We supply vegetable growers with implements, and our dealers repair them in small workshops with hand tools, a welder and a lathe.
Hand weeding is hard to staff, so we want a driverless, battery-electric robot that straddles a vegetable bed and weeds it mechanically.

1. Volume: 30 a year.
2. Cost aim: EUR 60,000 each to make, with no more than EUR 15,000 of dedicated tooling for the whole product.
3. It runs in the growers' existing wheelings, 1,500 to 2,000 mm between centres. The width is reset on the farm a few times a season.
4. It weeds three rows per bed, 350 mm apart now and up to 450 mm later, both between and within the rows.
5. It passes over crops 300 mm tall.
6. It works about 20 mm deep and holds that depth over humps and hollows of 50 mm.
7. The tools stay on the rows when the carrier drifts 80 mm to either side.
8. Each soil tool meets up to 300 N of draught. A buried stone must not bend it.
9. It carries 80 kg of further tools, whose clamps fit a 50 mm square bar. For turning, its own tools rise at least 120 mm clear of the bed.
10. It works at 4 km/h and turns inside an 8 m circle.
11. It runs 8 hours on a charge at an average draw of 1,500 W, from 48 V.
12. It weighs no more than 800 kg without the further tools.
13. It is at most 3.0 m long and 1.7 m high, and at its narrowest setting passes a 2.7 m gate.
14. It lives outdoors, from -10 to 45 °C, to IP54.
15. It stops by itself for people in its path, can be stopped by hand from either side, and never restarts unasked. A dead machine can be pushed or towed.

# The design

**What the soil asks of the wheels**

Three rows need a hoe on each side of every row, so four hoes. At 300 N each they pull 1,200 N. I plan on 1,000 kg with the further tools aboard. Soft soil then takes about a tenth of the weight, 980 N, so the wheels must push 2,180 N. Each wheel carries 2.45 kN, and I allow half of that, 1.2 kN, as a side force at the ground.

All four wheels drive. A 900 W motor gives 2.86 N m at 3,000 rpm. Through 40:1 and 27:12 at 90% that is 232 N m, which I rate at 225. On a 350 mm tyre radius, four wheels push 2,570 N.

All four also steer, 50° each way. At the widest track the outermost point then sweeps a circle of 7.0 m. Steering only two wheels by the same angle gives about 8.8 m, which is too much. Skid steering would turn tightly but tear up the headland.

**A leg on one side of the tyre**

Each wheel hangs on a leg that swivels about a vertical line through the tyre's middle, so wheel weight puts no bending into the pivot. A fork round the tyre would be stiffer. But on the 1,500 mm track a second leg inside would leave 150 mm beside the outer rows. With the leg outside only, the tyre leaves 308 mm.

The side force acts about 0.91 m below the lower pivot bearing. That makes 1.09 kN m, or 89 MPa in the 50 mm shaft. The wheel's axle sees less, so pivot and hub share one bearing cartridge: two 32010 tapered rollers in a turned housing, set by shims under an end bolt. One housing made eight times per robot suits 30 robots a year better than two special ones.

A motor at the hub would sit in mud and make the slim foot bulky. I put the gearmotor in the leg's head, above the tyre, and bring the drive down by 60H chain inside the hollow leg. The wheel sprocket's pitch radius is 82 mm, so the chain pulls 225/0.082 = 2.7 kN and breaks at 31 kN. Two idlers lead it through the narrow neck, and one slides to take up wear. A spring brake holds the motor, and a knob on the leg releases it for towing.

Turning a standing tyre takes roughly 0.7 x 2,450 x 0.184 / √8 = 112 N m. A 2.6 kN linear actuator on a 110 mm crank gives 286 N m straight ahead and 157 at the weaker full lock. Its 175 mm stroke covers the 168 mm that the crank needs.

**Changing the track**

A fixed frame can't serve wheelings from 1,500 to 2,000 mm. Powered adjustment would be idle nearly all year. So each pair of legs carries a side module on two 60 x 80 x 3 mm crossbeams, which slide in forks on the middle frame and are clamped by bolted straps. A hand-turned screw of 4 mm pitch moves each module 315 mm, for tracks from 1,500 to 2,130 mm.

At the widest setting the wheel's middle stands 555 mm outside its beam's outer clamp. Side force and a quarter of the middle's weight make 1.2 x 0.99 + 0.71 x 0.555 = 1.6 kN m. On 17.5 cm³ that is 91 MPa, in S355. Shims picked at assembly fill the gap between the two weldments, so neither needs machining after welding.

**Holding hoes level, and at depth**

The tools hang between the axles, where a steering error moves them least. A single swinging arm would tilt the hoes by 32.5° as it lifts. Parallel links 400 mm long keep them level. They raise the bar by 400 x (sin 38° - sin 5.5°) = 208 mm. The load is under 206 kg, or 808 N m on the links, and the lift actuator gives 1,000.

The 50 mm square toolbar slides 100 mm each way on two 30 mm guide rods in sealed ball bearings. I allow 600 N sideways from the soil, against 1.5 kN from the shift actuator.

Each hoe floats on its own pair of 190 mm links, 18° each way, which is 59 mm. A depth wheel carries it, and a spring adds about 105 N to its weight. Finger weeders behind the shares work in the rows, and their holders slide to suit the spacing.

On a stone the whole hoe breaks back. An M6 8.8 bolt shears at 9.7 kN, 32 mm from the pivot, which is 690 N at the share. With friction I estimate 850 N. The 16 mm square shank yields at about 1,165 N. The dealer replaces one bolt.

**Sheet, tube and the tooling limit**

Moulded covers would look smoother, but their moulds would use up the EUR 15,000 at once. I cut and fold everything I can. Legs, decks and frame are steel sheet and tube, welded and powder coated. Most covers are 2 mm aluminium 5052, in flat facets that a press brake can fold; only the two side hoods and the display's hatch are rolled. Shares are 450 HB wear steel. Sprockets are C45. Motors, actuators, bearings, wheels, chain and most electronics are bought.

**Power, stopping and leads**

Four packs of 51.2 V and 70 Ah hold 14.3 kWh. They slide out sideways behind screwed covers. The computer and receiver sit in a seal-welded case.

Two laser scanners at opposite corners and a stop button on each hood act on a two-channel circuit with two contactors in series. Only letting go of a reset button closes them again.

The hoods' leads cross the hinge as a loose loop lying along it, so opening twists them instead of stretching them. Motor cables hang slack between deck and leg.

**Building and servicing**

The middle frame takes its carrier, hoes and electronics first. The complete side modules then slide in and are clamped, and the skins go on last. Both hoods open 110° for the batteries' plugs, controllers and track screws. Dealers can unbolt, weld or turn most parts; changing the pressed bearings with their tools is still to be tried.

**Check against the brief**

- Volume: met in kind; nothing needs a press tool or a mould.
- Cost: not costed, nor are the welding jigs against the EUR 15,000; both need a sum before release. Folded sheet, the shared bearing cartridge and hand-set track serve it.
- Wheelings: met, 1,500 to 2,130 mm.
- Rows: met for spacing. 450 mm rows belong on the wider tracks and need wider shares, as the 180 mm ones leave 270 mm between them. Weeding within the row is to be tested.
- Crop height: met for upright crops, missed for bushy ones. There are 365 mm under the bar's end plates at work and 333 mm at the lift's lowest point. The finger holders beside each row hang lower and leave 90 mm between them, so bushy crops will brush them. The holders must sit above crop height, which leaves only the shanks beside the row; how far these then bend has to be worked out.
- Depth: met for travel, 59 mm each way; evenness to be tested.
- Drift: met for travel, 100 mm each way; row following to be tested.
- Draught: met, 300 N against 690 N at the shear bolt. Stone release: to be tested, since it depends on friction.
- Further tools: met for load and bar size. Raised hoes droop on their links and clear the bed by 126 mm. Squashed or sunken tyres could use up the last 6 mm, so this clearance is to be tested. Their squash must be calculated first; the hoes' stops can cut the droop by 9 mm at most.
- Speed and turning: met, 4.4 km/h at 3,000 rpm and 7.0 m.
- Running time: met with new, warm packs at 1,500 W, 14.3/1.5 = 9.5 hours. Eight hours take 84% of that charge; what cold or aged packs give has to be worked out. Full draught on soft soil at full speed would draw about 3 kW and halve that.
- Mass: missed. My tally is about 918 kg: legs 232, wheels 100, side modules 254, batteries 124, middle frame 82, tool carrier 126. Shedding 118 kg means redrawing legs and side modules a quarter lighter. Would the buyer accept about 920 kg, and the bumpers on top?
- Size: met, 2,625 mm long, 1,494 mm high and 2,441 mm wide at the narrowest. The bumpers may bring the length to 3,000 mm, and no further.
- Weather: to be tested. Batteries, motor controllers and the electronics case are sealed. The bays under the skins are open below, and the contactor box, fuse and converter there have no sealing specified: they need IP54 versions or a housing. Gearmotors, actuators, scanners and camera have none specified either, and must be ordered to IP54. The closed case's heat at 45 °C is still to be calculated.
- People: the scanners look out 531 to 580 mm above the ground. Stopping for a standing person is to be tested. Someone lying down is missed, and there are no bumpers. Both ends of the robot need low contact bumpers that open both stop channels, in line with every wheel and hoe, without hiding the rows from the camera. The 3.0 m limit leaves them 1,500 - 800 - 350 = 350 mm beyond the tyres; whether the robot stops within that is to be tested.
- Hand stop and restart: provided; to be tested.
- Towing: met in part. The brakes release by hand, but the steering actuators lock themselves, so a dead machine also needs a quick way to free its steering.

Three trade-offs remain. There is no suspension, so the frame itself twists over rough ground; gussets astride the crossbeams spread that, and it needs a test, after a fatigue sum for the welds. On the narrowest track the lift stops about 15 mm before an outer hoe would reach a battery box. Raising the links to 4° would leave only 5 mm there, so the actuator's 116 mm stroke ends them at 5.5°, which costs 10 mm of the height under the raised hoes. And the hood leads twist by about 170° per metre, close to their cable's 180° rating, so they need a longer loop or a life test.

The model that follows doesn't have the bumpers, the higher finger holders, the steering release or the missing IP54 sealing yet. I won't release it without them, nor above 800 kg unless the buyer agrees.

design.py (build123d, millimetres) builds the pieces and their assembly, and ends with product, the parts list, where each made piece names the folder of its shop programs. Its other words: bodies: what moves as one, the first standing still; joins: how the copies of a body hold; joints: a tree, each at 0 in the pose drawn; stops: copies that meet at the end of a range; loops: pins that close a linkage; couples: gears, screws, belts and cables; rolls: how it runs on the floor; springs: their two ends; cables: drawn only; order: each copy with the way it comes from, and how far; show: about six seconds of the product at work; along: threaded on before the wire is fixed; digs: goes into the ground; yearly: how many are made in a year; spec: the ratings, loads, sizes and flows of such a product; drives: what moves each axis; tools: tool points with their payload; tolerances: datums, sizes and fits that matter, by piece. Part 1 of 6:

FILE: design.py
"""Autonomous vegetable weeding robot: a battery-electric carrier that straddles a bed on four steered, driven legs.

x runs rearward and z up. On legs and side modules v runs outward from the tyre's middle plane, and the
pieces are drawn for the left side (y = -v). On a leg u runs to the right as one faces its plates.
"""

import functools
import math

from build123d import *


# ---- Chassis
WHEELBASE = 1600
TRACK, TRACK_LEAST = 2130, 1500
TYRE_R, TYRE_W, LUG_H, LUGS = 350, 184, 24, 16  # 7-14, chevron tread
RIM_R, RIM_SEAT_R, RIM_W, RIM_T = 195, 178, 136, 3  # 14 inch drop-centre rim
DISC_V, DISC_T = 20, 5
WHEEL_PCD, WHEEL_BOLTS, WHEEL_PILOT = 140, 5, 60
STEER_RANGE = 50
SKIN = 2  # all covers
CLEAR = {3: 3.4, 5: 5.5, 6: 6.6, 8: 9, 10: 11, 12: 13, 14: 15, 16: 17}  # clearance holes, ISO 273
PANEL_THREAD, PANEL_HOLE, PANEL_NUT_H = 22, 22.3, 5  # 22 mm panel fittings, IEC 60947-5-1
POWER_THREAD, GLAND_THREAD, BARREL_PLAY = 40, 16, 0.3  # M40 x 1.5 of socket and isolator, M16 x 1.5 of the cable glands
GROMMET_HOLE, SOCKET_L = 26, 8
CLINCH = {5: (6.4, 8.7, 2), 6: (8.7, 11, 4)}  # self-clinching nuts: hole, body, height
WELD_PLAY = 0.15  # round a tube in its laser-cut opening

# ---- Bearing cartridge, the same for pivots and hubs; z = 0 is the flange's lower face
SEAT_D, CUP_D, BEARING_W = 50, 80, 20  # tapered roller bearing 32010
SEAT_OVER, SEAT_UNDER, CUP_UNDER = 0.02, 0.02, 0.02  # drawn at the middles of m6, g6 and N7, so their tolerances are stated as js6 and JS7
LAND_D, SEAL_W = 65, 8  # shaft seal 65 x 80 x 8
HOUSING_D, HOUSING_BORE, HOUSING_LOW, HOUSING_HIGH = 100, 72, -70, 40
FLANGE_D, FLANGE_T, FLANGE_PCD, FLANGE_SCREWS = 156, 10, 128, 6
CONE_LOW, CONE_HIGH = HOUSING_LOW + SEAL_W + 1, HOUSING_HIGH - SEAL_W - 1
KEYED_D, HUB_TOP = 45, 88  # H7 in the hub, g6 on the shaft
SHIM = (22, 32, 2)  # DIN 988; the stack asks for 0.9 to 3.5
SHAFT_END, SHAFT_THREAD = HUB_TOP - SHIM[2], 32
KEY = (14, 9, 5.5, 50)  # width, height, depth in the shaft, length; DIN 6885 A; 80 MPa on its flank at work, 141 at peak
KEY_END = SHAFT_END - 3  # its seat is closed, so that the end washer bears on the shim alone
END_WASHER_D, END_WASHER_T = 62, 5

# ---- Leg
LEG_HALF, NECK_HALF, FOOT_HALF = 278, 100, 52
FOOT_Z, ANKLE_Z, NECK_Z, HEAD_Z, LEDGE_Z, TOWER_Z, TOWER_U = 236, 285, 465, 656, 750, 862, 55
FACE_V, BACK_V, ARCH_V, LEG_T, BACK_T = 250, 175, 50, 3, 5
LEG_FLANK = [(FOOT_HALF, FOOT_Z), (NECK_HALF, ANKLE_Z), (NECK_HALF, NECK_Z), (LEG_HALF, HEAD_Z)]
LEG_TOP = [(LEG_HALF, TOWER_Z), (TOWER_U, TOWER_Z), (TOWER_U, LEDGE_Z), (-LEG_HALF, LEDGE_Z)]
LEG_OUTLINE = LEG_FLANK + LEG_TOP + [(-u, z) for u, z in LEG_FLANK[::-1]]
CROSS_TUBE, CROSS_U, CROSS_Z = (40, 70, 3), 240, 702  # open at both faces of the leg
FLOOR_Z = CROSS_Z + CROSS_TUBE[1] / 2
ARCH_TOP, ARCH_CROWN, ARCH_FOOT, ARCH_T = 872, 125, 255, 5
VAULT_Z, VAULT_CROWN, VAULT_FOOT = 755, 105, 204
CONDUIT_U, CONDUIT_Z = 232, 832  # the motor's cable leaves at +u, and the brake's release knob stands at -u
ARCH_VENT_D, ARCH_VENTS = 8, [(side * u, z) for side in (-1, 1) for u, z in ((73, 815), (158, 780))]
SHROUD_Z, SHROUD_HALF, SHROUD_V, SHROUD_KNEE, SHROUD_CORNER = 884, 225, 185, 822, 16
SHROUD_SCREWS = [(-25, 680), (-25, 735), (211, 690)]  # v, z
GUSSET_U, GUARD_HALF, GUARD_V = 88, 90, 92
HUB_RING_T, HUB_FLANGE_D, HUB_FLANGE_PLATE, HUB_FLANGE_T = 15, WHEEL_PCD + 42, 15, 14  # the wheel's flange is faced after welding
HUB_V = BACK_V - BACK_T - HUB_RING_T - FLANGE_T
LOWER_PLATE = [(-94, 462), (-94, 288), (-49, 242), (49, 242), (94, 288), (94, 462)]
LOWER_SCREWS = [(-72, 448), (-42, 256), (42, 256), (72, 448)]
UPPER_PLATE = [(-121, 683), (-172, 636), (-172, 588), (-74, 466), (86, 466), (236, 628), (181, 683)]
UPPER_SCREWS = [(-116, 670), (-159, 596), (-64, 480), (72, 480), (192, 600), (120, 670)]
SMALL_PLATE = [(136, 856), (136, 712), (192, 712), (216, 738), (268, 738), (268, 856)]
SMALL_SCREWS = [(149, 843), (149, 725), (255, 751), (255, 843)]

# ---- Final drive
PITCH, ROLLER_D, CHAIN_H, CHAIN_IN, CHAIN_OUT, TOOTH_W = 19.05, 11.9, 18, 12.6, 30, 11.7  # 60H, ISO 606: it pulls 2.7 kN at work and 4.9 at peak, and breaks at 31
WHEEL_TEETH, PINION_TEETH, IDLER_TEETH, GEARBOX_RATIO = 27, 12, 13, 40
TOOTH_CHAMFER = (2.4, 9.5)  # across and down each side of a tooth, to lead the chain's inner plates in; ASME B29.1
CHAIN_V = 202
PINION_AT, PINION_D, PINION_IN, PINION_BOSS = (197, 797), 30, 60, 40
PINION_KEY, STUB_D, STUB_OUT = (8, 7, 4, 56), PINION_D - 0.03, 2  # the stub is ground to f6
GEARBOX_U, GEARBOX_Z, GEARBOX_V, GEARBOX_PCD = (132, 258), (742, 860), (66, BACK_V - BACK_T), 85
MOTOR_V, MOTOR_Z, MOTOR_D, MOTOR_L, BRAKE_L, ENCODER_L = 111, 805, 112, 230, 60, 30
RELEASE_R, RELEASE_LEVER = 95, (16, 6)  # the brake's hand release: where its cable pulls, and its section
IDLERS, TAKE_UP = [(112, 566), (6, 620)], (-36, 6)  # 74 links; the second idler's slot takes up 1.5% of wear
IDLER_W, IDLER_BORE, POST_D, POST_FOOT, TAKE_UP_PLATE = 18, 16.2, 26, (44, 8), (112, 36, 3)

# ---- Steering and linear actuators
PIVOT_Z, CRANK_R, CRANK_T, CRANK_EYE, CRANK_TOP = 960, 110, 12, 18, 60
ACTUATOR_MID, EYE_W, EYE_R, PIN_D, ROD_D = 550, 20, 17, 20, 28
STROKES = {"Steering": (465, 175), "Lift": (472, 116), "Shift": (450, 200)}  # shut length between the eyes, and stroke: the end switches lie just beyond each joint's range
ACTUATOR_NOSE, ROD_L, ROD_OVERRUN = 416, 336, 2  # each from its eye; the rod bottoms so far beyond its switch
EYE_SLEEVE, LINK_SLEEVE = (6, EYE_W + 0.4), (15, 15)  # collar, barrel
SLEEVE_HOLE, HOE_SLEEVE_HOLE = 12.3, 10.3
EYE_UP = EYE_SLEEVE[0] + EYE_SLEEVE[1] / 2
BRACKET, BRACKET_L, BRACKET_PIN, SENSOR_BRACKET_T = (70, 50, 5), 90, 22, 3
SENSOR_Z, SENSOR_SCREWS = HUB_TOP + 30, [(-14, 106), (14, 106)]  # above the pivot plate

# ---- Side module
DECK_Z, DECK_LOW, DECK_T, DECK_IN, DECK_OUT = 950, 900, 2.5, -212, 280
RAIL, RAIL_VS, RAIL_HALF, CROSS_RAIL_X = (50, 50, 2.5), (-180, 125), 915, 85
RAIL_Z = DECK_Z - DECK_T - RAIL[1] / 2
BAY_VS = (RAIL_VS[0] + RAIL[0] / 2, RAIL_VS[1] - RAIL[0] / 2)  # between the long rails; the cross rails rise through the deck there, and lie flush with its top
PIVOT_PLATE_HALF, PIVOT_PLATE_LAP = 90, 10
PIVOT_FLANGE_TURN = 180 / FLANGE_SCREWS  # the pivot housing's screws come through between the cross rails
BOX_HALF, BOX_Z, BOX_OUT, BOX_TOP = 412, 705, 413, 940
BOX_SCREWS = [(x, 735) for x in (-378, -335, 335, 378)]
COVER_HALF = 498
BATTERY, BATTERY_X, BATTERY_V = (296, 520, 176), 152, 85
CONTROLLER, CONTROLLER_X, CONTROLLER_V, DEVICE_FOOT = (140, 140, 42), 135, 3, 4
DECK_GROMMET = (1070, -170)  # x, v
BEAM, BEAM_X, BEAM_END = (60, 80, 3), 524, -10  # the crossbeams on which the track is set
BEAM_Z = DECK_Z + BEAM[1] / 2
YOKE_HALF, YOKE_T, YOKE_RIM, YOKE_TOE, YOKE_PLAY = 100, 3, 12, 5, 0.5  # astride each crossbeam, one gusset over each web of the inner rail
CENTRE_STOP_T = 10
BEAM_L = TRACK_LEAST / 2 + BEAM_END - CENTRE_STOP_T / 2
RIDGE_TUBE, RIDGE_V, POST_XS = (30, 30, 2.5), -190, (-330, 400)
ARM_D, ARM_WALL, ARM_BEND = 33.7, 2.6, 75
ARM_FOOT, ARM_FOOT_AT, ARM_BOLT_PITCH = (20, 80, 8), 55, 60  # one on each side of the tube
ARM_Z, ARM_HOLE, ARM_HOLE_ZS = DECK_Z - DECK_T - ARM_D / 2, 6, (725, 760)
SCANNER_LEAD_D, TIE_W, TIE_T, TIE_DROPS = 8, 5, 1.2, (85, 280)
ARM_SIZES = {"Scanner arm": (280, 490), "Corner arm": (390, 595)}  # reach, height of the lower end
ARM_ROOTS = {"Scanner arm": (1025, 71, 31), "Corner arm": (1066, 52, -5)}  # x and v of its root, heading from outward toward the robot's near end
ARMS = {(side, end): "Scanner arm" if side == end else "Corner arm" for side in (-1, 1) for end in (-1, 1)}
ARM_SEAT_W, ARM_SEAT_RIM = 80, 14  # at its root, and round its bolts; as strong as the arm's tube
SLEEVE_D, SLEEVE_Z, SLEEVE_L, SLEEVE_BORE, SLEEVE_NECK = 60, 495, 155, 34, (40, 55)
MOUNT_Z, MOUNT_L, MOUNT_PCD, SCANNER_OUT, SCANNER_SCREW_X, SCANNER_PLATE_T = 503, 80, 47, 98, 35, 3
SCANNER_TURN, SCANNER_PIN_L = 19, 55  # a cross pin fixes the scanner's heading

# ---- Covers: inner faces
HOOD_R, HOOD_CENTRE, HOOD_X, HOOD_GAP = 643, (-320, 725), (-722, 762), 6
KNEE = math.degrees(math.acos((DECK_OUT - HOOD_CENTRE[0]) / HOOD_R))
HOOD_CORNERS, HOOD_TOP = (58, 63), 71  # degrees round the hood's centre
CROWN_X, SKIRT_Z, TAB = (-400, 480), 915, 40
NOSE_X, NOSE_LOW, NOSE_KNEE, COWL_IN = -1136, 908, 1068, -384
DIAMOND_V, DIAMOND_SIDE, DIAMOND_TOP = (12, 151), (-940, 200), (-955, 66)
TAIL_FOOT, TAIL_LEAN, TAIL_CORNER_V, TAIL_RISE = (1118, 905), 8, 240, 232
TAIL_WALL_X, TAIL_WALL_IN, TAIL_PLATE_T = 720, -730, 10
TAIL_BOLTS = [(-135, 1018), (-12, 1018), (-118, 937), (80, 937)]  # v, z
TAIL_LAMP, NOSE_SCREW, SKIRT_SCREW_Z = (168, 1016), (95, 928), 932
STIFFENER_SCREWS, STIFFENER_W, STIFFENER_T = [(-350, 935), (-130, 975)], 30, 4  # v, z
SKIRT_SCREW_XS, NOTCH_XS = (-950, -770, 880), (-1000, 1005)
WING_X, WING_V, WING_LIP, WING_TRIM = -620, (-174, -660), 18, (5, 3, 1.5)  # the trim's lap, nose and wall
ROOF_DROP, ROOF_HALF, NOSE_HALF, TAIL_X = 7, 440, 690, 706
TAIL_PANEL_SCREWS = [(TAIL_X - 18, y) for y in (-380, -130, 130, 380)]
ROOF_SCREW_XS = (-380, -260, 40, 340, 460)
HINGE_L, HINGE_HOLES, HINGE_OUT, HINGE_FIXED_H, HINGE_MOVING_H, DOOR_GAP = 50, (-15, 15), 18, 8.5, 6, 3
HATCH_LIFT = HINGE_FIXED_H - HINGE_MOVING_H - SKIN  # room for the paint under a hatch
HOOD_HINGE_XS, HOOD_OPENS, HOOD_LATCH_XS, LATCH_ANGLE = (-330, 38, 405), 110, (-465, 485), 26.3
RIB_XS, HINGE_RIB_XS = (-620, 660), (HOOD_HINGE_XS[0] + 30, HOOD_HINGE_XS[-1] - 30)
HOOD_STOP_R, HOOD_STOP_ANGLE, QUADRANT_T, QUADRANT_GAP = 45, 202, 4, 2.5
GUTTER, GUTTER_XS, GUTTER_DROP = (50, 12, 1.5), (-470, 490), 80  # width, walls, sheet; it lies under the hinge line's gap
LEAD_LUG, LEAD_LUG_XS = (22, 3), (-240, -10)  # width and sheet; on the ridge tube and on the hood, with the leads' service loop between them
LEAD_LUG_TIP, LEAD_TIE_OUT, LEAD_LUG_BACK = 20, 30, 60  # from the hinge line to each lug's tip and tie, and to the back of the hood's lug
LEAD_NECK = (7, 16)  # length and width of the neck that a tie lies round
HOOD_LEAD_D, HOOD_LEAD_PITCH, HOOD_LEADS = 5, 5.3, {-1: 1, 1: 3}  # stop button; on the right also reset button and display
HANDLE_X, HANDLE_W, HANDLE_H, HANDLE_D, HANDLE_IN, HANDLE_BEND, HANDLE_THREAD = 8, 124, 36, 6, 14, 10, 20
STOP_XS, STOP_ANGLE = {-1: 22, 1: -240}, 46
CAM_Z, CAM_T, CAM_L = -9.5, 3, 42
DISPLAY_XS, DISPLAY_ANGLES, DISPLAY_DEPTH, DISPLAY_SCREW_X = (-170, 220), (38, 57), 62, 50  # opening; its lower edge and the hinge line
DISPLAY_HINGE_XS, TRAY_LOW = (-110, 160), 35.5
RESET_AT = (150, -85)  # the stop circuit's reset button, beside the display
LAP, LATCH_IN = 16, 44  # of a hatch over its opening; of its latch from the free edge
NOSE_HATCH, NOSE_HATCH_HINGES = (600, 256), (-215, 215)
SOCKET_BOX_V, SOCKET_BOX_XS, SOCKET_BOX_DROP, SOCKET_BOX_H, SOCKET_WEDGE_V = -300, (750, 1080), 24, 250, -600
REAR_DOOR, REAR_DOOR_HINGES, REAR_DOOR_AT = (190, 230), (-50, 50), (806, 1146)
SOCKET_AT, ISOLATOR_AT, AERIAL_AT = (880, 1115), (965, 1092), (846, -180)
ANTENNA_X, ANTENNA_BASE_Z, ANTENNA_POST_L, ANTENNA_LEAD, POST_THREAD = -495, 1362, 72, 45, 24
MODEM_X, BEACON_AT, ROOF_FITTING_SCREW = -295, (215, -15), 35

# ---- Middle frame, under the skins
BEAM_GAP = 4  # takes the scatter of both weldments; a shim of 1 to 7 is picked to fill it
END_TUBE_X, FRAME_HALF = BEAM_X - BEAM[0] - BEAM_GAP, 525
LONG_TUBE, LONG_TUBE_Y = (40, 80, 3), 250
CLAMP_YS, JAW_GAP, JAW_H, JAW_T, LASHING_EYE = (360, 510), BEAM[1] + 1.4, 22, 20, 26  # the gap takes the beam's tolerance and paint
CLAMP, CLAMP_BOLT_Z = (50, 140, 12), (JAW_GAP + JAW_H) / 2
STOP_SCREW_Y = CLAMP_YS[0] - CLAMP[0] / 2 - 5
TRACK_SCREW_D, TRACK_SCREW_PITCH, TRACK_SCREW_L, TRACK_SCREW_HEX = 18, 4, 660, (13, 18)  # Tr18 x 4; it pushes 4 kN at 15 N m, and buckles at 9 kN
TRACK_COLLAR, TRACK_JOURNAL, THRUST_WASHER, THRUST_PLAY, SPANNER_HOLE = (28, 10), (12, 62), (12.2, 24, 1.5), 0.2, 34
TRACK_NUT, TRACK_NUT_FLANGE, TRACK_NUT_PCD, NUT_BRACKET = (28, 44), (48, 12), 38, (70, 12)
STAY_Y, STAY_T, STAY_LOW, STAY_TOP, NOSE_PLATE_T = 88, 4, 922, 1058, 4
NOSE_SIDE_SCREW = (330, 985)
NOSE_PLATE_SCREWS = [(side * y, z) for side in (-1, 1) for y, z in ((55, 1005), (55, 1043), NOSE_SIDE_SCREW)]
CASE, CASE_X, CASE_T, MOUNT_H, BEARER_T = (340, 440, 88), -685, 3, 20, 6
CASE_MOUNTS = [(x, y) for x in (-140, 140) for y in (-190, 190)]
CASE_Z = STAY_TOP + BEARER_T + MOUNT_H
GASKET, GASKET_GAP, LID_SCREW_XS, LID_SCREW_Z = (12, 6), 4, (-120, 120), 22  # the lid squeezes the foam strip by a third
LID_PLAY = 0.5  # all round the tray, for the paint and the scatter of the bends
BOARD, BOARD_AT, STANDOFF_L = (110, 180, 1.6), (60, 112), 12
BOARD_HOLES = [(x, y) for x in (-49, 49) for y in (-84, 0, 84)]
TERMINAL_X, TERMINALS = 34, {"computer": -66, "left scanner": -42, "left stop": -24, "right scanner": -6, "right stop": 12, "contactor": 30, "beacon": 48, "supply": 66}
RESET_TERMINAL = (14, -72)
GLAND_ZS, FLOOR_GLAND, BREATHER_AT = (32, 60), (-60, 12), (-190, 60)
GLANDS = {  # y and z in the case's rear wall
    "antenna": (-58, GLAND_ZS[1]), "aerial": (-90, GLAND_ZS[1]), "modem": (-122, GLAND_ZS[1]), "display": (-106, GLAND_ZS[0]), "CAN": (-140, GLAND_ZS[0]),
    "reset": (BOARD_AT[1] + RESET_TERMINAL[1], GLAND_ZS[1]),
    **{lead: (BOARD_AT[1] + y, GLAND_ZS[k % 2]) for k, (lead, y) in enumerate(TERMINALS.items()) if k}}
DEVICES = {  # length, width, height, x and y on what carries it
    "Navigation computer": (190, 150, 55, -15, -80), "RTK receiver": (100, 70, 30, -85, 95),
    "Main contactor": (130, 120, 70, 0, -135), "Main fuse": (130, 70, 40, 0, -20), "Converter": (130, 110, 45, 0, 120)}
POWER_PLATE, POWER_PLATE_X = (190, 2 * LONG_TUBE_Y - LONG_TUBE[0] + 20, 2.5), 285
CAMERA_AT, CAMERA_TILT, CAMERA_SCREW_Y, CAMERA_PLATE_T = (-1000, 1020), 25, 40, 3

# ---- Tool carrier
TOOLBAR, TOOLBAR_L, TOOLBAR_X, TOOLBAR_Z = (50, 50, 4), 1550, -150, 430
LINK_L, LINK_DROP, LINK_W, LINK_T, LIFT_RANGE = 400, 38, 44, 12, (-6, 32.5)  # 240 mm; the toolbar stays under the battery boxes at any track
LINK_GAP, LINK_BACK = 95, 125  # the lower link lies so far below and behind the upper one: 152 apart at work, which gives 3 kN a pin
BUSH_D, BUSH_FLANGE = 23, 1.5
LINK_PLAY = (LINK_SLEEVE[1] - LINK_T - BUSH_FLANGE) / 2  # on each side, for the scatter of the welded widths
BAR_X, HEAD_PIN_Z = 75, 154  # the toolbar lies behind the head's upper pin, and below its lower pin
LINK_X = TOOLBAR_X - BAR_X + LINK_L * math.cos(math.radians(LINK_DROP))
LINK_Z = TOOLBAR_Z + HEAD_PIN_Z + LINK_L * math.sin(math.radians(LINK_DROP))
CARRIER_PINS, HEAD_PINS = ([(x + LINK_BACK, z), (x, z + LINK_GAP)] for x, z in ((LINK_X, LINK_Z), (0, HEAD_PIN_Z)))  # lower, upper
LONG_TUBE_IN, CARRIER_SHIM = LONG_TUBE_Y - LONG_TUBE[0] / 2, (50, 3)  # the shims take the scatter of both weldments
CARRIER_Y, CARRIER_T, CARRIER_XS, CARRIER_LOW = LONG_TUBE_IN - CARRIER_SHIM[1], 6, (-420, 275), 838
CARRIER_BOLT_XS, CARRIER_END_T, SPACER_D = (-370, -110, 100), 3, 18
LINK_OUT = CARRIER_Y - CARRIER_T - LINK_SLEEVE[0]
LINK_IN = LINK_OUT - LINK_PLAY - LINK_T
LINK_TUBE, LINK_TUBE_X = (40, 40, 4), -75
LEVER_R, LEVER_ANGLE, LIFT_ANCHOR = 170, 108, (-END_TUBE_X, 1085)
CHEEK_Y, CHEEK_T = LINK_OUT - LINK_SLEEVE[1] - LINK_SLEEVE[0], 10
GUIDE_D, GUIDE_XS, GUIDE_Z, GUIDE_HALF, GUIDE_CHAMFER, SHIFT = 30, (-85, 125), 92, 338, 1, 100
GUIDE_FLANGE, GUIDE_BODY, GUIDE_PITCH = (76, 12), (52, 68), 54  # flanged linear ball bearing: square and thickness, diameter and length, screws
GUIDE_SHIM = (10.5, 28, 3)  # at each end of a rod, picked to suit the welded end plates
HEAD_TUBE_X, HEAD_TUBE_Z = 50, HEAD_PIN_Z + 40
SHIFT_X, LUG_Z, LUG_T, END_PLATE_T = -136, 52, 12, 10
SHIFT_Y = (ACTUATOR_MID + GUIDE_HALF + END_PLATE_T / 2 - CHEEK_Y) / 2  # the actuator's eyes stand equally far outside cheek and end plate
SHIFT_LUG, SHIFT_LUG_NOSE = (130, 40), 22
CHEEK_XS, CHEEK_SHOULDER = (GUIDE_XS[0] - 40, GUIDE_XS[1] + 40), GUIDE_Z + 40

# ---- Hoe units, from the toolbar's middle
ROW_PITCH, HOES = 350, 4  # hoes and finger holders slide, for rows up to 500 apart
HOE_T, HOE_PINS, HOE_LINK_L, HOE_LINK_W, HOE_LINK_T = 20, [(72, -10), (72, -100)], 190, 28, 5
HOE_FLOAT, HOE_SLEEVE_D, HOE_STOP_D, HOE_STRAP_Z, HOE_JAW, HOE_JAW_PLAY = 18, 16, 12, 37, 49, 1.2  # the play takes the toolbar's tolerance and paint
HOE_STRAP, HOE_BUSH_D = (30, 2 * HOE_JAW + 2, 10), 18
# On a stone the whole hoe breaks back about its head's pivot. The M6 8.8 bolt shears at 9.7 kN: with the lap's friction, at about 850 N on the share,
# whose shank yields at 1,165 N
BREAK_PIVOT, SHEAR_BOLT, SHEAR_HOLE = (46, 26), (43, -6), 6.2
HOE_REAR_PINS = [(x + HOE_LINK_L, z) for x, z in HOE_PINS]  # the links lie level, so the draught doesn't lift the hoe
SPRING_WIRE, SPRING_D, SPRING_COILS, SPRING_FREE = 3.2, 26, 30, 108  # 3 N/mm: it adds 105 N to a hoe's own weight
SPOOL_D, SPOOL_L, SPOOL_NECK = 20, 19, (14, 4)
UPRIGHT_W, HOE_BAR, HOE_BAR_Z = 42, (5, 30), -187
HOE_BAR_X, HOE_BAR_LOW, HOE_BAR_TOP = HOE_REAR_PINS[0][0] - UPRIGHT_W / 2, HOE_BAR_Z - HOE_BAR[1] / 2, HOE_BAR_Z + HOE_BAR[1] / 2
DEPTH_WHEEL_R, DEPTH_WHEEL_W, DEPTH_WHEEL_X, BED_Z = 100, 60, 30, 25  # the bed lies above the wheel tracks
MUD_GAP, FORK_W, FORK_T, FORK_JOGGLE = 15, 40, 5, 80
FORK_IN = DEPTH_WHEEL_W + 2 * MUD_GAP
SHANK, HOLDER_T, HOLDER_W, HOLDER_HALF, SHANK_PLAY, SHANK_BEND = 16, 15, 44, 24, 0.4, 50
SHARE_X, SHARE_FOOT, SHARE_HOLES, SHARE_DEPTH, SHARE_PITCH, SHARE_W, SHARE_T = 335, 70, (15, 45), 20, 3, 180, 6
PLOUGH_HEAD, PLOUGH_NECK, PLOUGH_PLAY = 16, 5.5, 0.4  # plough bolt M8: its 90 degree head, and the depth of head and square neck
FINGER_XS, FINGER_STAGGER = (505, 810), 25  # of the outer rows and the middle row; a row's two wheels stand so far ahead and behind
FINGER_Y, FINGER_STEM, FINGER_CLAMP_W, FINGER_HOLDER_Z = ROW_PITCH / 2 - 78, (26, 190), 56, HOE_BAR_TOP + 5  # set to leave 10 mm between the fingers' tips
FINGER_TOP, FINGER_KNEE, FINGER_TILT, FINGER_END, FINGER_R, FINGERS = 480, 148, 30, 48, 125, 13


# ======== Helpers

X, Y, Z = Vector(1, 0, 0), Vector(0, 1, 0), Vector(0, 0, 1)


def sin(degrees):
    return math.sin(math.radians(degrees))


def cos(degrees):
    return math.cos(math.radians(degrees))


def left(x, v, z):
    return Vector(x, -v, z)


def at(point, z_dir=Z, x_dir=None):
    return Location(Plane(origin=Vector(point), x_dir=x_dir, z_dir=z_dir))


def circle_points(diameter, count, start=0):
    return [(diameter / 2 * cos(start + 360 * k / count), diameter / 2 * sin(start + 360 * k / count)) for k in range(count)]


def both_sides(half):
    """An outline from its right half."""
    return half + [(-a, b) for a, b in half[::-1]]


def drill(d, points, along=Z, reach=12):
    """Holes that reach so far to each side of the points."""
    with Locations(*[at(p, along) for p in points]):
        Hole(d / 2, reach)


def rounded(points, radius):
    with BuildSketch() as outline:
        Polygon(*points, align=None)
        fillet(outline.vertices(), radius)
    return outline.sketch


def half_section(points):
    """The section of a turned piece, as (radius, z)."""
    with BuildSketch(Plane.XZ) as section:
        Polygon(*points, align=None)
    return section.sketch


def ring_section(bore, outside, low, high, edge=0.5):
    a, b = bore / 2, outside / 2
    return half_section([(a + edge, low), (b - edge, low), (b, low + edge), (b, high - edge), (b - edge, high), (a + edge, high), (a, high - edge), (a, low + edge)])


def tube_section(size, plane):
    """Rectangular hollow section, EN 10219."""
    w, h, wall = size
    with BuildSketch(plane) as section:
        RectangleRounded(w, h, 2 * wall)
        RectangleRounded(w - 2 * wall, h - 2 * wall, wall, mode=Mode.SUBTRACT)
    return section.sketch


def normal_of(points):
    return sum((a.cross(b) for a, b in zip(points, points[1:] + points[:1])), Vector()).normalized()


def moved_in(points, amounts):
    """A flat polygon with each edge moved inward by its amount."""
    normal, out = normal_of(points), []
    ways = [(b - a).normalized() for a, b in zip(points, points[1:] + points[:1])]
    for k, p in enumerate(points):
        turn = ways[k - 1].cross(ways[k]).dot(normal)
        out.append(p + (ways[k] * amounts[k - 1] - ways[k - 1] * amounts[k]) / turn)
    return out


def slab(points, thickness):
    """A flat plate on a polygon in space; thickness is a vector."""
    return Solid.extrude(Face(Wire.make_polygon(points)), thickness)


def common_edge(parent, child):
    for i, (a, b) in enumerate(zip(parent, parent[1:] + parent[:1])):
        way = (b - a).normalized()
        for j, (c, d) in enumerate(zip(child, child[1:] + child[:1])):
            low, high = sorted(((c - a).dot(way), (d - a).dot(way)))
            if max((p - a).cross(way).length for p in (c, d)) < 1e-4 and min(high, (b - a).length) - max(low, 0) > 1:
                return i, j, (d - c).dot(way) > 0
    return None


def folded(t, metal, *facets, radius=None):
    """Sheet of thickness t on flat facets, each bent from an earlier one along their common edge. metal: the side of the first facet on which it lies."""
    radius, facets = radius or t, [[Vector(p) for p in facet] for facet in facets]
    if normal_of(facets[0]).dot(metal) < 0:
        facets[0].reverse()
    setbacks, folds = [[0] * len(facet) for facet in facets], []
    for k, child in enumerate(facets[1:], 1):
        p = next(p for p in range(k) if common_edge(facets[p], child))
        if common_edge(facets[p], child)[2]:
            child.reverse()
        i, j, _ = common_edge(facets[p], child)
        way, first, second = (facets[p][(i + 1) % len(facets[p])] - facets[p][i]).normalized(), normal_of(facets[p]), normal_of(child)
        turn = math.atan2(first.cross(second).dot(way), first.dot(second))
        arm = radius if turn > 0 else -radius - t
        setbacks[p][i] = setbacks[k][j] = arm * math.tan(turn / 2)
        folds.append((p, i, k, j, way, first, turn, arm))
    flats, solids = [moved_in(facet, back) for facet, back in zip(facets, setbacks)], []
    for p, i, k, j, way, normal, turn, arm in folds:
        ends = []
        for pick, corners in ((max, ((p, i), (k, j + 1))), (min, ((p, i + 1), (k, j)))):
            corners = [(f, n % len(flats[f])) for f, n in corners]
            station = pick(flats[f][n].dot(way) for f, n in corners)
            for f, n in corners:
                if abs(step := station - flats[f][n].dot(way)) < t and not (setbacks[f][n] and setbacks[f][n - 1]):
                    flats[f][n] += way * step
            ends.append(flats[p][i] + way * (station - flats[p][i].dot(way)))
        root = Face(Wire.make_polygon([*ends, ends[1] + normal * t, ends[0] + normal * t]))
        solids.append(Solid.revolve(root, abs(math.degrees(turn)), Axis(ends[0] - normal * arm, way * math.copysign(1, turn))))
    solids += [slab(flat, normal_of(facet) * t) for flat, facet in zip(flats, facets)]
    return solids[0].fuse(*solids[1:], tol=1e-4).clean()


def band(path, v0, v1):
    """Facets of a strip that follows a path of (x, z), from v0 to v1."""
    return [[left(a[0], v0, a[1]), left(b[0], v0, b[1]), left(b[0], v1, b[1]), left(a[0], v1, a[1])] for a, b in zip(path, path[1:])]


def flange(a, b, reach, ends=(0, 0)):
    """A facet on the edge from a to b, shortened at its ends."""
    a, b = Vector(a), Vector(b)
    way = (b - a).normalized()
    a, b = a + way * ends[0], b - way * ends[1]
    return [a, b, b + reach, a + reach]


def offset_path(path, amount):
    """A path of (x, z) moved to its left."""
    points = [Vector(x, z) for x, z in path]
    normals = [Z.cross(b - a).normalized() for a, b in zip(points, points[1:])]
    pairs = zip(normals[:1] + normals, normals + normals[-1:])
    return [tuple(p + (m + n) * (amount / (1 + m.dot(n))))[:2] for p, (m, n) in zip(points, pairs)]


def on_line(a, b, x):
    return x, a[1] + (b[1] - a[1]) * (x - a[0]) / (b[0] - a[0])


def seat_on(a, b, x, v):
    """The place on the roof facet from a to b; z points out of it, x along it to the rear."""
    way = Vector(b[0] - a[0], 0, b[1] - a[1]).normalized()
    return at(left(x, v, on_line(a, b, x)[1]), way.cross(Y), way)


def drill_at(d, places, reach=6):
    with Locations(*places):
        Hole(d / 2, reach)


def mirrored(place):
    """The same place on the other side of the robot, for a piece that is symmetric about its own YZ plane."""
    plane = Plane(place)
    origin, z_dir, x_dir = (Vector(p.X, -p.Y, p.Z) for p in (plane.origin, plane.z_dir, plane.x_dir))
    return at(origin, z_dir, -x_dir)


def other_hand(part):
    with BuildPart() as piece:
        add(mirror(part, Plane.XZ, mode=Mode.PRIVATE))
    return piece.part


# ======== Standard parts

HEXAGON = {6: (10, 4), 8: (13, 5.3), 10: (16, 6.4), 12: (18, 7.5), 14: (21, 8.8), 16: (24, 10)}
CAP_HEAD = {3: (5.5, 2.5), 5: (8.5, 4), 6: (10, 5), 8: (13, 6), 10: (16, 8)}
BUTTON_HEAD = {5: (9.5, 2.75, 3), 6: (10.5, 3.3, 4)}
LOCK_NUT = {6: (5.2, 7), 8: (6.8, 9.2), 10: (8.4, 11.4), 12: (10.8, 14.4), 16: (14.8, 19.6)}
WASHER = {10: (10.5, 20, 2), 12: (13, 24, 2.5), 16: (17, 30, 3)}


def hexagon(flats, z=0):
    with BuildSketch(Plane.XY.offset(z)) as outline:
        RegularPolygon(flats / 2, 6, major_radius=False)
    return outline.sketch


def make_hex_bolt(d, length):
    with BuildPart() as bolt:
        extrude(hexagon(HEXAGON[d][0]), HEXAGON[d][1])
        Cylinder(d / 2, length, align=(Align.CENTER, Align.CENTER, Align.MAX))
    return bolt.part


def make_cap_screw(d, length):
    head, key = CAP_HEAD[d]
    with BuildPart() as screw:
        revolve(half_section([(0, -length), (d / 2, -length), (d / 2, 0), (head / 2, 0), (head / 2, d), (0, d)]), Axis.Z)
        extrude(hexagon(key, d), -d / 2, mode=Mode.SUBTRACT)
    return screw.part


def make_button_screw(d, length):
    head, height, key = BUTTON_HEAD[d]
    with BuildPart() as screw:
        with BuildSketch(Plane.XZ):
            with BuildLine():
                Polyline((0.42 * d, height), (0, height), (0, -length), (d / 2, -length), (d / 2, 0), (head / 2, 0), (head / 2, 0.15 * height))
                RadiusArc((head / 2, 0.15 * height), (0.42 * d, height), -0.9 * d)
            make_face()
        revolve(axis=Axis.Z)
        extrude(hexagon(key, height), -0.6 * height, mode=Mode.SUBTRACT)
    return screw.part


def make_plough_bolt(d, length):
    """z = 0 is the flat face of its head."""
    with BuildPart() as bolt:
        revolve(half_section([(0, 0), (PLOUGH_HEAD / 2, 0), (d / 2, (d - PLOUGH_HEAD) / 2), (d / 2, -length), (0, -length)]), Axis.Z)
        with BuildSketch(Plane.XY.offset(-PLOUGH_NECK)):
            RectangleRounded(d, d, 0.8)
        extrude(amount=PLOUGH_NECK - 1)
    return bolt.part


def make_set_screw(d, length):
    with BuildPart() as screw:
        Cylinder(d / 2, length, align=(Align.CENTER, Align.CENTER, Align.MAX))
        extrude(hexagon(d / 2), -d / 2, mode=Mode.SUBTRACT)
    return screw.part


def make_nut(d, flats, height):
    with BuildPart() as nut:
        extrude(hexagon(flats), height)
        Hole(d / 2)
    return nut.part


def make_lock_nut(d):
    with BuildPart() as nut:
        extrude(hexagon(HEXAGON[d][0]), LOCK_NUT[d][0])
        Cylinder(0.45 * HEXAGON[d][0], LOCK_NUT[d][1], align=(Align.CENTER, Align.CENTER, Align.MIN))
        Hole(d / 2)
    return nut.part


def make_clinch_nut(d):
    hole, body, height = CLINCH[d]
    with BuildPart() as nut:
        revolve(half_section([(d / 2, -0.9), (hole / 2, -0.9), (hole / 2, 0), (body / 2, 0), (body / 2, height), (d / 2, height)]), Axis.Z)
    return nut.part


NUTS = {}  # piece: thread, and the places of its clinch nuts on the sheet's far face


def drill_for_nuts(piece):
    d, places = NUTS[piece]
    drill_at(CLINCH[d][0], places)


def make_ring(bore, outside, height):
    """Washers, standoffs and other plain rings."""
    with BuildPart() as ring:
        Cylinder(outside / 2, height, align=(Align.CENTER, Align.CENTER, Align.MIN))
        if bore:
            Hole(bore / 2)
    return ring.part


def make_flanged_bush(bore, outside, length):
    a, b = bore / 2 + 0.04, outside / 2 + 0.03
    with BuildPart() as bush:
        revolve(half_section([(a, -length), (b, -length), (b, 0), (b + 3.5, 0), (b + 3.5, BUSH_FLANGE), (a, BUSH_FLANGE)]), Axis.Z)
    return bush.part


def make_grommet(wall):
    r = GROMMET_HOLE / 2
    with BuildPart() as grommet:
        revolve(half_section([(r - 3, 3), (r + 2, 3), (r + 2, 0), (r, 0), (r, -wall), (r + 1, -wall), (r, -wall - 2), (r - 3, -wall - 2)]), Axis.Z)
    return grommet.part


def key_outline(key, shaft_d, top, closed=False):
    """A key seen on the floor of its seat, from z = top down; both ends are round in a closed seat, else the upper one is square."""
    w, _, depth, length = key
    with BuildSketch(Plane.YZ.offset(shaft_d / 2 - depth)) as outline:
        with Locations((0, top - length / 2)):
            SlotOverall(length, w, rotation=90)
            if not closed:
                Rectangle(w, length / 2, align=(Align.CENTER, Align.MIN))
    return outline.sketch


def make_key(key, shaft_d, top, closed=False):
    with BuildPart() as piece:
        extrude(key_outline(key, shaft_d, top, closed), key[1])
    return piece.part


def hub_keyway_top(key, shaft_d):
    return shaft_d / 2 - key[2] + key[1] + 0.3


def keyway_outline(key, shaft_d):
    with BuildSketch() as outline:
        Rectangle(hub_keyway_top(key, shaft_d), key[0], align=(Align.MIN, Align.CENTER))
    return outline.sketch


# ======== Bearing cartridge

def make_bearing_housing():
    outer, cup, bore, flange_r = HOUSING_D / 2, (CUP_D - CUP_UNDER) / 2, HOUSING_BORE / 2, FLANGE_D / 2
    low, high = CONE_LOW + BEARING_W, CONE_HIGH - BEARING_W
    with BuildPart() as housing:
        revolve(half_section([
            (cup + 1, HOUSING_LOW), (outer - 1, HOUSING_LOW), (outer, HOUSING_LOW + 1), (outer, 0), (flange_r - 1, 0), (flange_r, 1),
            (flange_r, FLANGE_T - 1), (flange_r - 1, FLANGE_T), (outer, FLANGE_T), (outer, HOUSING_HIGH - 1), (outer - 1, HOUSING_HIGH),
            (cup + 1, HOUSING_HIGH), (cup, HOUSING_HIGH - 1), (cup, high), (bore, high), (bore, low), (cup, low), (cup, HOUSING_LOW + 1)]), Axis.Z)
        drill(CLEAR[10], circle_points(FLANGE_PCD, FLANGE_SCREWS))
    return housing.part


def make_bearing_cone():
    """The wide face stands on z = 0; the rollers are drawn as one ring."""
    with BuildPart() as cone:
        revolve(half_section([(SEAT_D / 2, 1), (SEAT_D / 2 + 1, 0), (37, 0), (33, BEARING_W), (SEAT_D / 2, BEARING_W)]), Axis.Z)
    return cone.part


def make_bearing_cup():
    with BuildPart() as cup:
        revolve(half_section([(36.2, 4.5), (CUP_D / 2, 4.5), (CUP_D / 2, BEARING_W - 1), (CUP_D / 2 - 1, BEARING_W), (33.1, BEARING_W)]), Axis.Z)
    return cup.part


def make_shaft_seal():
    with BuildPart() as seal:
        revolve(half_section([(LAND_D / 2, 0), (CUP_D / 2, 0), (CUP_D / 2, SEAL_W), (LAND_D / 2, SEAL_W), (LAND_D / 2, SEAL_W - 2),
                              (LAND_D / 2 + 2, SEAL_W / 2), (LAND_D / 2, 2)]), Axis.Z)
    return seal.part


def make_spindle(stub_d, end, shoulder):
    """Pivot shaft or axle: a stub that is welded in, the seal's land, the inner cone's press seat, the outer cone's sliding seat and the keyed end."""
    land, tight, sliding, keyed = LAND_D / 2, (SEAT_D + SEAT_OVER) / 2, (SEAT_D - SEAT_UNDER) / 2, (KEYED_D - SEAT_UNDER) / 2
    with BuildPart() as spindle:
        revolve(half_section([
            (0, end), (stub_d / 2 - 1, end), (stub_d / 2, end + 1), (stub_d / 2, shoulder), (land, shoulder), (land, CONE_LOW - 1.5), (land - 0.8, CONE_LOW),
            (tight, CONE_LOW), (tight, CONE_LOW + BEARING_W), (sliding, CONE_LOW + BEARING_W + 2), (sliding, CONE_HIGH - 2), (sliding - 1, CONE_HIGH - 1),
            (keyed, CONE_HIGH - 1), (keyed, SHAFT_END - 1), (keyed - 1, SHAFT_END), (0, SHAFT_END)]), Axis.Z)
        drill(16, [(0, 0, SHAFT_END)], reach=SHAFT_THREAD)
        extrude(key_outline(KEY, KEYED_D, KEY_END, closed=True), KEY[1], mode=Mode.SUBTRACT)
    return spindle.part


def make_pivot_shaft():
    return make_spindle(SEAT_D, VAULT_Z - 6 - PIVOT_Z, ARCH_TOP - PIVOT_Z)


HUB_FLANGE_Z = DISC_V - HUB_V


def make_axle():
    return make_spindle(WHEEL_PILOT, HUB_FLANGE_Z - DISC_T - 3, HUB_FLANGE_Z + HUB_FLANGE_T)


def make_hub_flange():
    with BuildPart() as plate:
        with BuildSketch():
            Circle(HUB_FLANGE_D / 2)
        extrude(amount=HUB_FLANGE_T)
        Hole(WHEEL_PILOT / 2 + 0.15)
        drill(14, circle_points(WHEEL_PCD, WHEEL_BOLTS), reach=HUB_FLANGE_T)  # wheel flange: five M14 on a 140 circle
    return plate.part


def make_end_washer():
    with BuildPart() as washer:
        with BuildSketch():
            Circle(END_WASHER_D / 2)
        extrude(amount=END_WASHER_T)
        Hole(CLEAR[16] / 2)
    return washer.part


# ======== Leg

HUB = at(left(0, HUB_V, TYRE_R), -Y, X)
PINION = at(left(PINION_AT[0], GEARBOX_V[1], PINION_AT[1]), -Y, X)
MOTOR = at(left(GEARBOX_U[0], MOTOR_V, MOTOR_Z), -X, Y)
CROSS_TUBES = [(-CROSS_U, CROSS_Z), (CROSS_U, CROSS_Z)]
VAULT = [(-VAULT_FOOT, HEAD_Z), (-VAULT_CROWN, VAULT_Z), (VAULT_CROWN, VAULT_Z), (VAULT_FOOT, HEAD_Z)]


def leg_points(points, v):
    return [left(u, v, z) for u, z in points]


def tube_openings(v, grow):
    with BuildSketch(Plane.XZ.offset(v)) as openings:
        with Locations(*CROSS_TUBES):
            RectangleRounded(CROSS_TUBE[0] + 2 * grow, CROSS_TUBE[1] + 2 * grow, 2 * CROSS_TUBE[2] + grow)
    return openings.sketch


NUTS["Leg face plate"] = 6, [at(p, Y) for p in leg_points(LOWER_SCREWS + UPPER_SCREWS + SMALL_SCREWS, FACE_V - LEG_T)]
NUTS["Leg wall"] = 6, [at(left(LEG_HALF - LEG_T, *SHROUD_SCREWS[2]), -X)]
NUTS["Arch inner plate"] = 6, [at(left(end * (LEG_HALF - LEG_T), v, z), X * -end) for end in (-1, 1) for v, z in SHROUD_SCREWS[:2]]


def make_leg_face_plate():
    window = [tuple(p)[:2] for p in moved_in([Vector(p) for p in UPPER_PLATE], [25] * len(UPPER_PLATE))]
    with BuildPart() as plate:
        with BuildSketch(Plane.XZ.offset(FACE_V)):
            add(rounded(LEG_OUTLINE, 2 * LEG_T))
            Polygon((TOWER_U - SHROUD_CORNER, LEDGE_Z), (TOWER_U, LEDGE_Z), (TOWER_U, LEDGE_Z + SHROUD_CORNER), align=None)
            add(rounded(window, 12), mode=Mode.SUBTRACT)
            with Locations((0, TYRE_R)):
                Circle(tip_radius(WHEEL_TEETH) + 2.4, mode=Mode.SUBTRACT)
            with Locations(PINION_AT):
                Circle(52, mode=Mode.SUBTRACT)
        extrude(amount=-LEG_T)
        extrude(tube_openings(FACE_V, -CROSS_TUBE[2]), -LEG_T, mode=Mode.SUBTRACT)
        drill_for_nuts("Leg face plate")
    return plate.part

def make_leg_back_plate():
    with BuildPart() as plate:
        with BuildSketch(Plane.XZ.offset(BACK_V)):
            add(rounded(LEG_OUTLINE, 2 * LEG_T))
            with Locations((0, TYRE_R)):
                Circle(HOUSING_D / 2 + 0.5, mode=Mode.SUBTRACT)
                with Locations(*circle_points(FLANGE_PCD, FLANGE_SCREWS)):
                    Circle(CLEAR[10] / 2, mode=Mode.SUBTRACT)
            with Locations(PINION_AT):
                Circle(OUTPUT_D / 2 + 2.5, mode=Mode.SUBTRACT)
                with Locations(*circle_points(GEARBOX_PCD, 4, 45)):
                    Circle(CLEAR[8] / 2, mode=Mode.SUBTRACT)
            with Locations(IDLERS[0]):
                Circle(CLEAR[16] / 2, mode=Mode.SUBTRACT)
            with Locations((IDLERS[1][0] + sum(TAKE_UP) / 2, IDLERS[1][1])):  # sets the chain's slack
                SlotCenterToCenter(TAKE_UP[1] - TAKE_UP[0], CLEAR[16], mode=Mode.SUBTRACT)
        extrude(amount=-BACK_T)
        extrude(tube_openings(BACK_V, WELD_PLAY), -BACK_T, mode=Mode.SUBTRACT)
    return plate.part


def make_leg_wall():
    with BuildPart() as wall:
        add(folded(LEG_T, Z, *band([(0, FOOT_Z), *LEG_FLANK, (LEG_HALF, LEDGE_Z - LEG_T)], BACK_V, FACE_V - LEG_T)))
        drill_for_nuts("Leg wall")
        drill(12, [left(0, (BACK_V + FACE_V - LEG_T) / 2, FOOT_Z)])  # drain
    return wall.part


def make_leg_top_wall():
    with BuildPart() as wall:
        add(folded(LEG_T, -X, *band([(LEG_HALF, LEDGE_Z - LEG_T), *LEG_TOP], BACK_V, FACE_V - LEG_T)))
    return wall.part


def make_leg_cross_tube():
    with BuildPart() as tube:
        extrude(tube_section(CROSS_TUBE, Plane.XZ.offset(LEG_T - ARCH_V)), FACE_V + ARCH_V - 2 * LEG_T)
    return tube.part


def make_arch_inner_plate():
    edge = [(LEG_HALF, HEAD_Z), (LEG_HALF, TOWER_Z - 1), (SHROUD_HALF, SHROUD_Z - 1)]
    face = leg_points(VAULT + edge + [(-u, z) for u, z in edge[::-1]], -ARCH_V)
    tabs = [flange(left(u, -ARCH_V, HEAD_Z), left(u, -ARCH_V, LEDGE_Z), left(0, 42, 0)) for u in (-LEG_HALF, LEG_HALF)]
    with BuildPart() as plate:
        add(folded(LEG_T, -Y, face, *tabs))
        extrude(tube_openings(-ARCH_V + LEG_T, -CROSS_TUBE[2]), -LEG_T, mode=Mode.SUBTRACT)
        drill(GROMMET_HOLE, [left(CONDUIT_U, -ARCH_V, CONDUIT_Z)], Y)
        drill(PANEL_HOLE, [left(-CONDUIT_U, -ARCH_V, CONDUIT_Z)], Y)
        drill(ARCH_VENT_D, leg_points(ARCH_VENTS, -ARCH_V), Y)
        drill_for_nuts("Arch inner plate")
    return plate.part


def make_arch_outer_plate():
    edge = [(LEG_HALF - 4, HEAD_Z), (LEG_HALF - 4, LEDGE_Z), (ARCH_FOOT, LEDGE_Z), (ARCH_CROWN + 6, ARCH_TOP)]
    with BuildPart() as plate:
        with BuildSketch(Plane.XZ.offset(ARCH_V)):
            add(rounded(VAULT + both_sides(edge), 3))
        extrude(amount=-LEG_T)
        extrude(tube_openings(ARCH_V, WELD_PLAY), -LEG_T, mode=Mode.SUBTRACT)
    return plate.part


def make_arch_top():
    path = both_sides([(ARCH_FOOT, FLOOR_Z + 4), (ARCH_CROWN, ARCH_TOP)])
    slope = left(ARCH_TOP - FLOOR_Z - 4, 0, ARCH_FOOT - ARCH_CROWN)
    with BuildPart() as top:
        add(folded(ARCH_T, -slope, *band(path, LEG_T - ARCH_V, ARCH_V - LEG_T)))
        drill(SEAT_D + 0.4, [(0, 0, ARCH_TOP)])
    return top.part


def make_arch_vault():
    with BuildPart() as vault:
        add(folded(LEG_T, Z, *band(VAULT, LEG_T - ARCH_V, ARCH_V - LEG_T)))
        drill(SEAT_D + 0.4, [(0, 0, VAULT_Z)])
    return vault.part


def make_motor_floor():
    with BuildPart() as floor:
        with BuildSketch(Plane.XY.offset(FLOOR_Z)):
            with Locations((0, -ARCH_V)):
                RectangleRounded(2 * CROSS_U + 16, BACK_V - BACK_T - ARCH_V, 3, align=(Align.CENTER, Align.MAX))
        extrude(amount=LEG_T)
    return floor.part


def make_leg_gusset():
    back = BACK_T - BACK_V
    with BuildPart() as gusset:
        with BuildSketch(Plane.YZ):
            Polygon((back, 495), (back + 12, 495), (back + 66, 690), (back + 66, FLOOR_Z), (back, FLOOR_Z), align=None)
            with Locations(*[(back + out, z) for out, z in ((20, 710), (46, 695), (20, 680), (42, 662), (20, 645), (20, 605))]):
                Circle(8, mode=Mode.SUBTRACT)
        extrude(amount=LEG_T / 2, both=True)
    return gusset.part


def make_hub_ring():
    with BuildPart() as ring:
        with BuildSketch():
            Circle(FLANGE_D / 2)
        extrude(amount=HUB_RING_T)
        Hole(HOUSING_D / 2 + 0.2)
        drill(10, circle_points(FLANGE_PCD, FLANGE_SCREWS), reach=HUB_RING_T)
    return ring.part


def make_mud_guard():
    path = both_sides([(GUARD_HALF, ANKLE_Z), (GUARD_HALF, TYRE_R + 55), (55, TYRE_R + GUARD_HALF)])
    with BuildPart() as guard:
        add(folded(LEG_T, -X, *band(path, GUARD_V, BACK_V - BACK_T)))
    return guard.part


def make_leg_plate(outline, screws):
    with BuildPart() as plate:
        with BuildSketch(Plane.XZ.offset(FACE_V)):
            add(rounded(outline, 8))
        extrude(amount=SKIN)
        drill(CLEAR[6], leg_points(screws, FACE_V), Y)
    return plate.part


def make_lower_leg_plate():
    return make_leg_plate(LOWER_PLATE, LOWER_SCREWS)


def make_upper_leg_plate():
    return make_leg_plate(UPPER_PLATE, UPPER_SCREWS)


def make_small_leg_plate():
    return make_leg_plate(SMALL_PLATE, SMALL_SCREWS)


def shroud_facets(end, knee):
    """Top, bevel and end face of one half of the leg head's shroud, and its slope down to the height knee."""
    edge, crown, joint = end * LEG_HALF, end * SHROUD_HALF, TOWER_U + end
    rise = (TOWER_Z - knee) / (SHROUD_Z - knee)
    bevel_v = FACE_V - (FACE_V - SHROUD_V) * rise - 2
    top = [left(joint, -ARCH_V, SHROUD_Z), left(crown, -ARCH_V, SHROUD_Z), left(crown, SHROUD_V, SHROUD_Z), left(joint, SHROUD_V, SHROUD_Z)]
    bevel = [top[1], left(edge, -ARCH_V, TOWER_Z), left(edge, bevel_v, TOWER_Z), left(crown, SHROUD_V - 4, SHROUD_Z)]
    shoulder = [left(edge, FACE_V - 2, knee)] if rise > 0 else []
    face = [bevel[1], left(edge, -ARCH_V, HEAD_Z), left(edge, FACE_V - 2, HEAD_Z), *shoulder, bevel[2]]
    mitre = [left(edge - end * 2, FACE_V - (FACE_V - SHROUD_V) * rise, TOWER_Z)] if rise > 0 else []
    slope = [top[3], left(crown - end * 4, SHROUD_V, SHROUD_Z), *mitre, left(edge - end * 2, FACE_V, knee), left(joint, FACE_V, knee)]
    return top, bevel, face, slope


def make_motor_shroud():
    top, bevel, face, slope = shroud_facets(-1, SHROUD_KNEE)
    *knee, corner, hem = flange(slope[-2], slope[-1], Z * (LEDGE_Z + 1 - SHROUD_KNEE))
    with BuildPart() as shroud:
        add(folded(SKIN, Z, top, bevel, face, slope, [*knee, corner + Z * SHROUD_CORNER, corner - X * SHROUD_CORNER, hem]))
        with BuildSketch(Plane.XY.offset(SHROUD_Z)):
            with Locations((TOWER_U, 0)):
                SlotCenterToCenter(2 * TOWER_U, LAND_D + 5)
        extrude(amount=SKIN, mode=Mode.SUBTRACT)
        drill(CLEAR[6], [left(-LEG_HALF, v, z) for v, z in SHROUD_SCREWS], X)
    return shroud.part


def make_gearbox_shroud():
    with BuildPart() as shroud:
        add(folded(SKIN, Z, *shroud_facets(1, TOWER_Z)))
        drill(CLEAR[6], [left(LEG_HALF, v, z) for v, z in SHROUD_SCREWS], X)
    return shroud.part


# ======== Wheel and final drive

def make_wheel_rim():
    """z runs outward from the tyre's middle."""
    half, well = RIM_W / 2, RIM_SEAT_R - 18
    bed = [(RIM_R, half), (RIM_SEAT_R, half), (RIM_SEAT_R, 42), (well, 28)]
    back = [(RIM_R, half + 9), (RIM_R - 5, half + 9), (RIM_R - 8, half + RIM_T), (RIM_SEAT_R - RIM_T, half + RIM_T), (RIM_SEAT_R - RIM_T, 44), (well - RIM_T, 30)]
    disc = [(well - RIM_T, -5), (105, DISC_V), (WHEEL_PILOT / 2 + 0.1, DISC_V), (WHEEL_PILOT / 2 + 0.1, DISC_V - DISC_T), (104, DISC_V - DISC_T), (well - RIM_T, -11)]
    flip = lambda points: [(r, -z) for r, z in points]
    with BuildPart() as rim:
        revolve(half_section(bed[::-1] + back + disc + flip(back[::-1]) + flip(bed)), Axis.Z)
        drill(CLEAR[14], [(x, y, DISC_V) for x, y in circle_points(WHEEL_PCD, WHEEL_BOLTS)])
        with BuildSketch():
            with PolarLocations(well - 18, 4, 45):
                SlotOverall(70, 13, rotation=90)
        extrude(amount=DISC_V, both=True, mode=Mode.SUBTRACT)
    return rim.part


def make_tyre():
    root, half, bead = TYRE_R - LUG_H, TYRE_W / 2, RIM_W / 2
    crown = lambda r, z: (math.sqrt(r ** 2 - z ** 2), z)
    lug = [(-8, -10), (14, -10), (76, 52), (90, half - 3), (60, half - 3), (50, 56)]  # along the tread, across it
    with BuildSketch(Plane.XZ) as tread:
        with BuildLine():
            ThreePointArc(crown(TYRE_R, -half), (TYRE_R, 0), crown(TYRE_R, half))
            Polyline(crown(TYRE_R, half), (root - 20, half), (root - 40, 72), (root - 18, 66), (root - 18, -66), (root - 40, -72), (root - 20, -half), crown(TYRE_R, -half))
        make_face()
    lugs = [revolve(tread.sketch, Axis.Z) & slab([(62 - root, -along, side * across) for along, across in lug], X * -100) for side in (-1, 1)]
    with BuildPart() as tyre:
        with BuildSketch(Plane.XZ):
            with BuildLine():
                ThreePointArc(crown(root, 16 - half), (root, 0), crown(root, half - 16))
                for side in (-1, 1):
                    ThreePointArc(crown(root, side * (half - 16)), (262, side * half), (RIM_R + 2, side * bead))
                    Polyline((RIM_R + 2, side * bead), (RIM_SEAT_R, side * bead), (RIM_SEAT_R, side * 56), (RIM_R + 5, side * 56), (260, side * 74), (root - 28, side * 58))
                Line((root - 28, -58), (root - 28, 58))
            make_face()
        revolve(axis=Axis.Z)
        for k, piece in enumerate(lugs):
            with PolarLocations(0, LUGS, (k + 0.1) * 180 / LUGS):
                add(piece)
    return tyre.part


def pitch_radius(teeth):
    return PITCH / 2 / sin(180 / teeth)


def tip_radius(teeth):
    return round(pitch_radius(teeth) + 3.6, 1)


def tooth_gaps(teeth, z):
    """Roller seats and flanks; the first lies on +x."""
    seat, r = ROLLER_D / 2 + 0.15, pitch_radius(teeth)
    flank = 18 + 150 / teeth
    x, y = r - seat * sin(flank), seat * cos(flank)
    with BuildSketch() as gap:
        with BuildLine():
            ThreePointArc((x, -y), (r - seat, 0), (x, y))
            Polyline((x, y), (x + 9 * cos(flank), y + 9 * sin(flank)), (x + 9 * cos(flank), -y - 9 * sin(flank)), (x, -y))
        make_face()
    with BuildSketch(Plane.XY.offset(z)) as gaps:
        with PolarLocations(0, teeth):
            add(gap.sketch)
    return gaps.sketch


SPROCKET_FACE, PINION_TOP = CHAIN_V + TOOTH_W / 2 - HUB_V, CHAIN_V + TOOTH_W / 2 - GEARBOX_V[1]
SPROCKET_HOLE, SPROCKET_HOLES = 25, circle_points(108, 9)


def tooth_section(teeth, face):
    """A sprocket's chamfered rim as (radius, z), from its back to its face."""
    (across, down), tip, back = TOOTH_CHAMFER, tip_radius(teeth), face - TOOTH_W
    return [(tip - down, back), (tip, back + across), (tip, face - across), (tip - down, face)]


def make_wheel_sprocket():
    bore, land, web = KEYED_D / 2, LAND_D / 2, SPROCKET_FACE - TOOTH_W
    with BuildPart() as sprocket:
        revolve(half_section([(bore + 1, CONE_HIGH), (land - 1, CONE_HIGH), (land, CONE_HIGH + 1), (land, web), *tooth_section(WHEEL_TEETH, SPROCKET_FACE), (land, SPROCKET_FACE),
                              (land, HUB_TOP - 1), (land - 1, HUB_TOP), (bore, HUB_TOP), (bore, CONE_HIGH + 1)]), Axis.Z)
        extrude(tooth_gaps(WHEEL_TEETH, SPROCKET_FACE), -TOOTH_W, mode=Mode.SUBTRACT)
        extrude(keyway_outline(KEY, KEYED_D), HUB_TOP, mode=Mode.SUBTRACT)
        drill(SPROCKET_HOLE, [(x, y, SPROCKET_FACE) for x, y in SPROCKET_HOLES])
    return sprocket.part


def make_drive_pinion():
    """Sprocket and stub shaft in one; z = 0 is the gearbox's face. The stub seats on its end, and widens to the teeth without a shoulder."""
    r, boss, web, bore = STUB_D / 2, PINION_BOSS / 2, PINION_TOP - TOOTH_W, CLEAR[8] / 2
    with BuildPart() as pinion:
        revolve(half_section([(bore, -PINION_IN), (r - 1, -PINION_IN), (r, 1 - PINION_IN), (r, STUB_OUT), (boss, web - 2), (boss + 2, web),
                              *tooth_section(PINION_TEETH, PINION_TOP), (bore, PINION_TOP)]), Axis.Z)
        extrude(tooth_gaps(PINION_TEETH, PINION_TOP), -TOOTH_W, mode=Mode.SUBTRACT)
        extrude(mirror(key_outline(PINION_KEY, PINION_D, PINION_IN), Plane.XY, mode=Mode.PRIVATE), PINION_KEY[1], dir=X, mode=Mode.SUBTRACT)
    return pinion.part


SPROCKETS = [((0, TYRE_R), WHEEL_TEETH), (IDLERS[0], -IDLER_TEETH), (PINION_AT, PINION_TEETH), (IDLERS[1], IDLER_TEETH)]  # in the chain's order; negative outside its loop
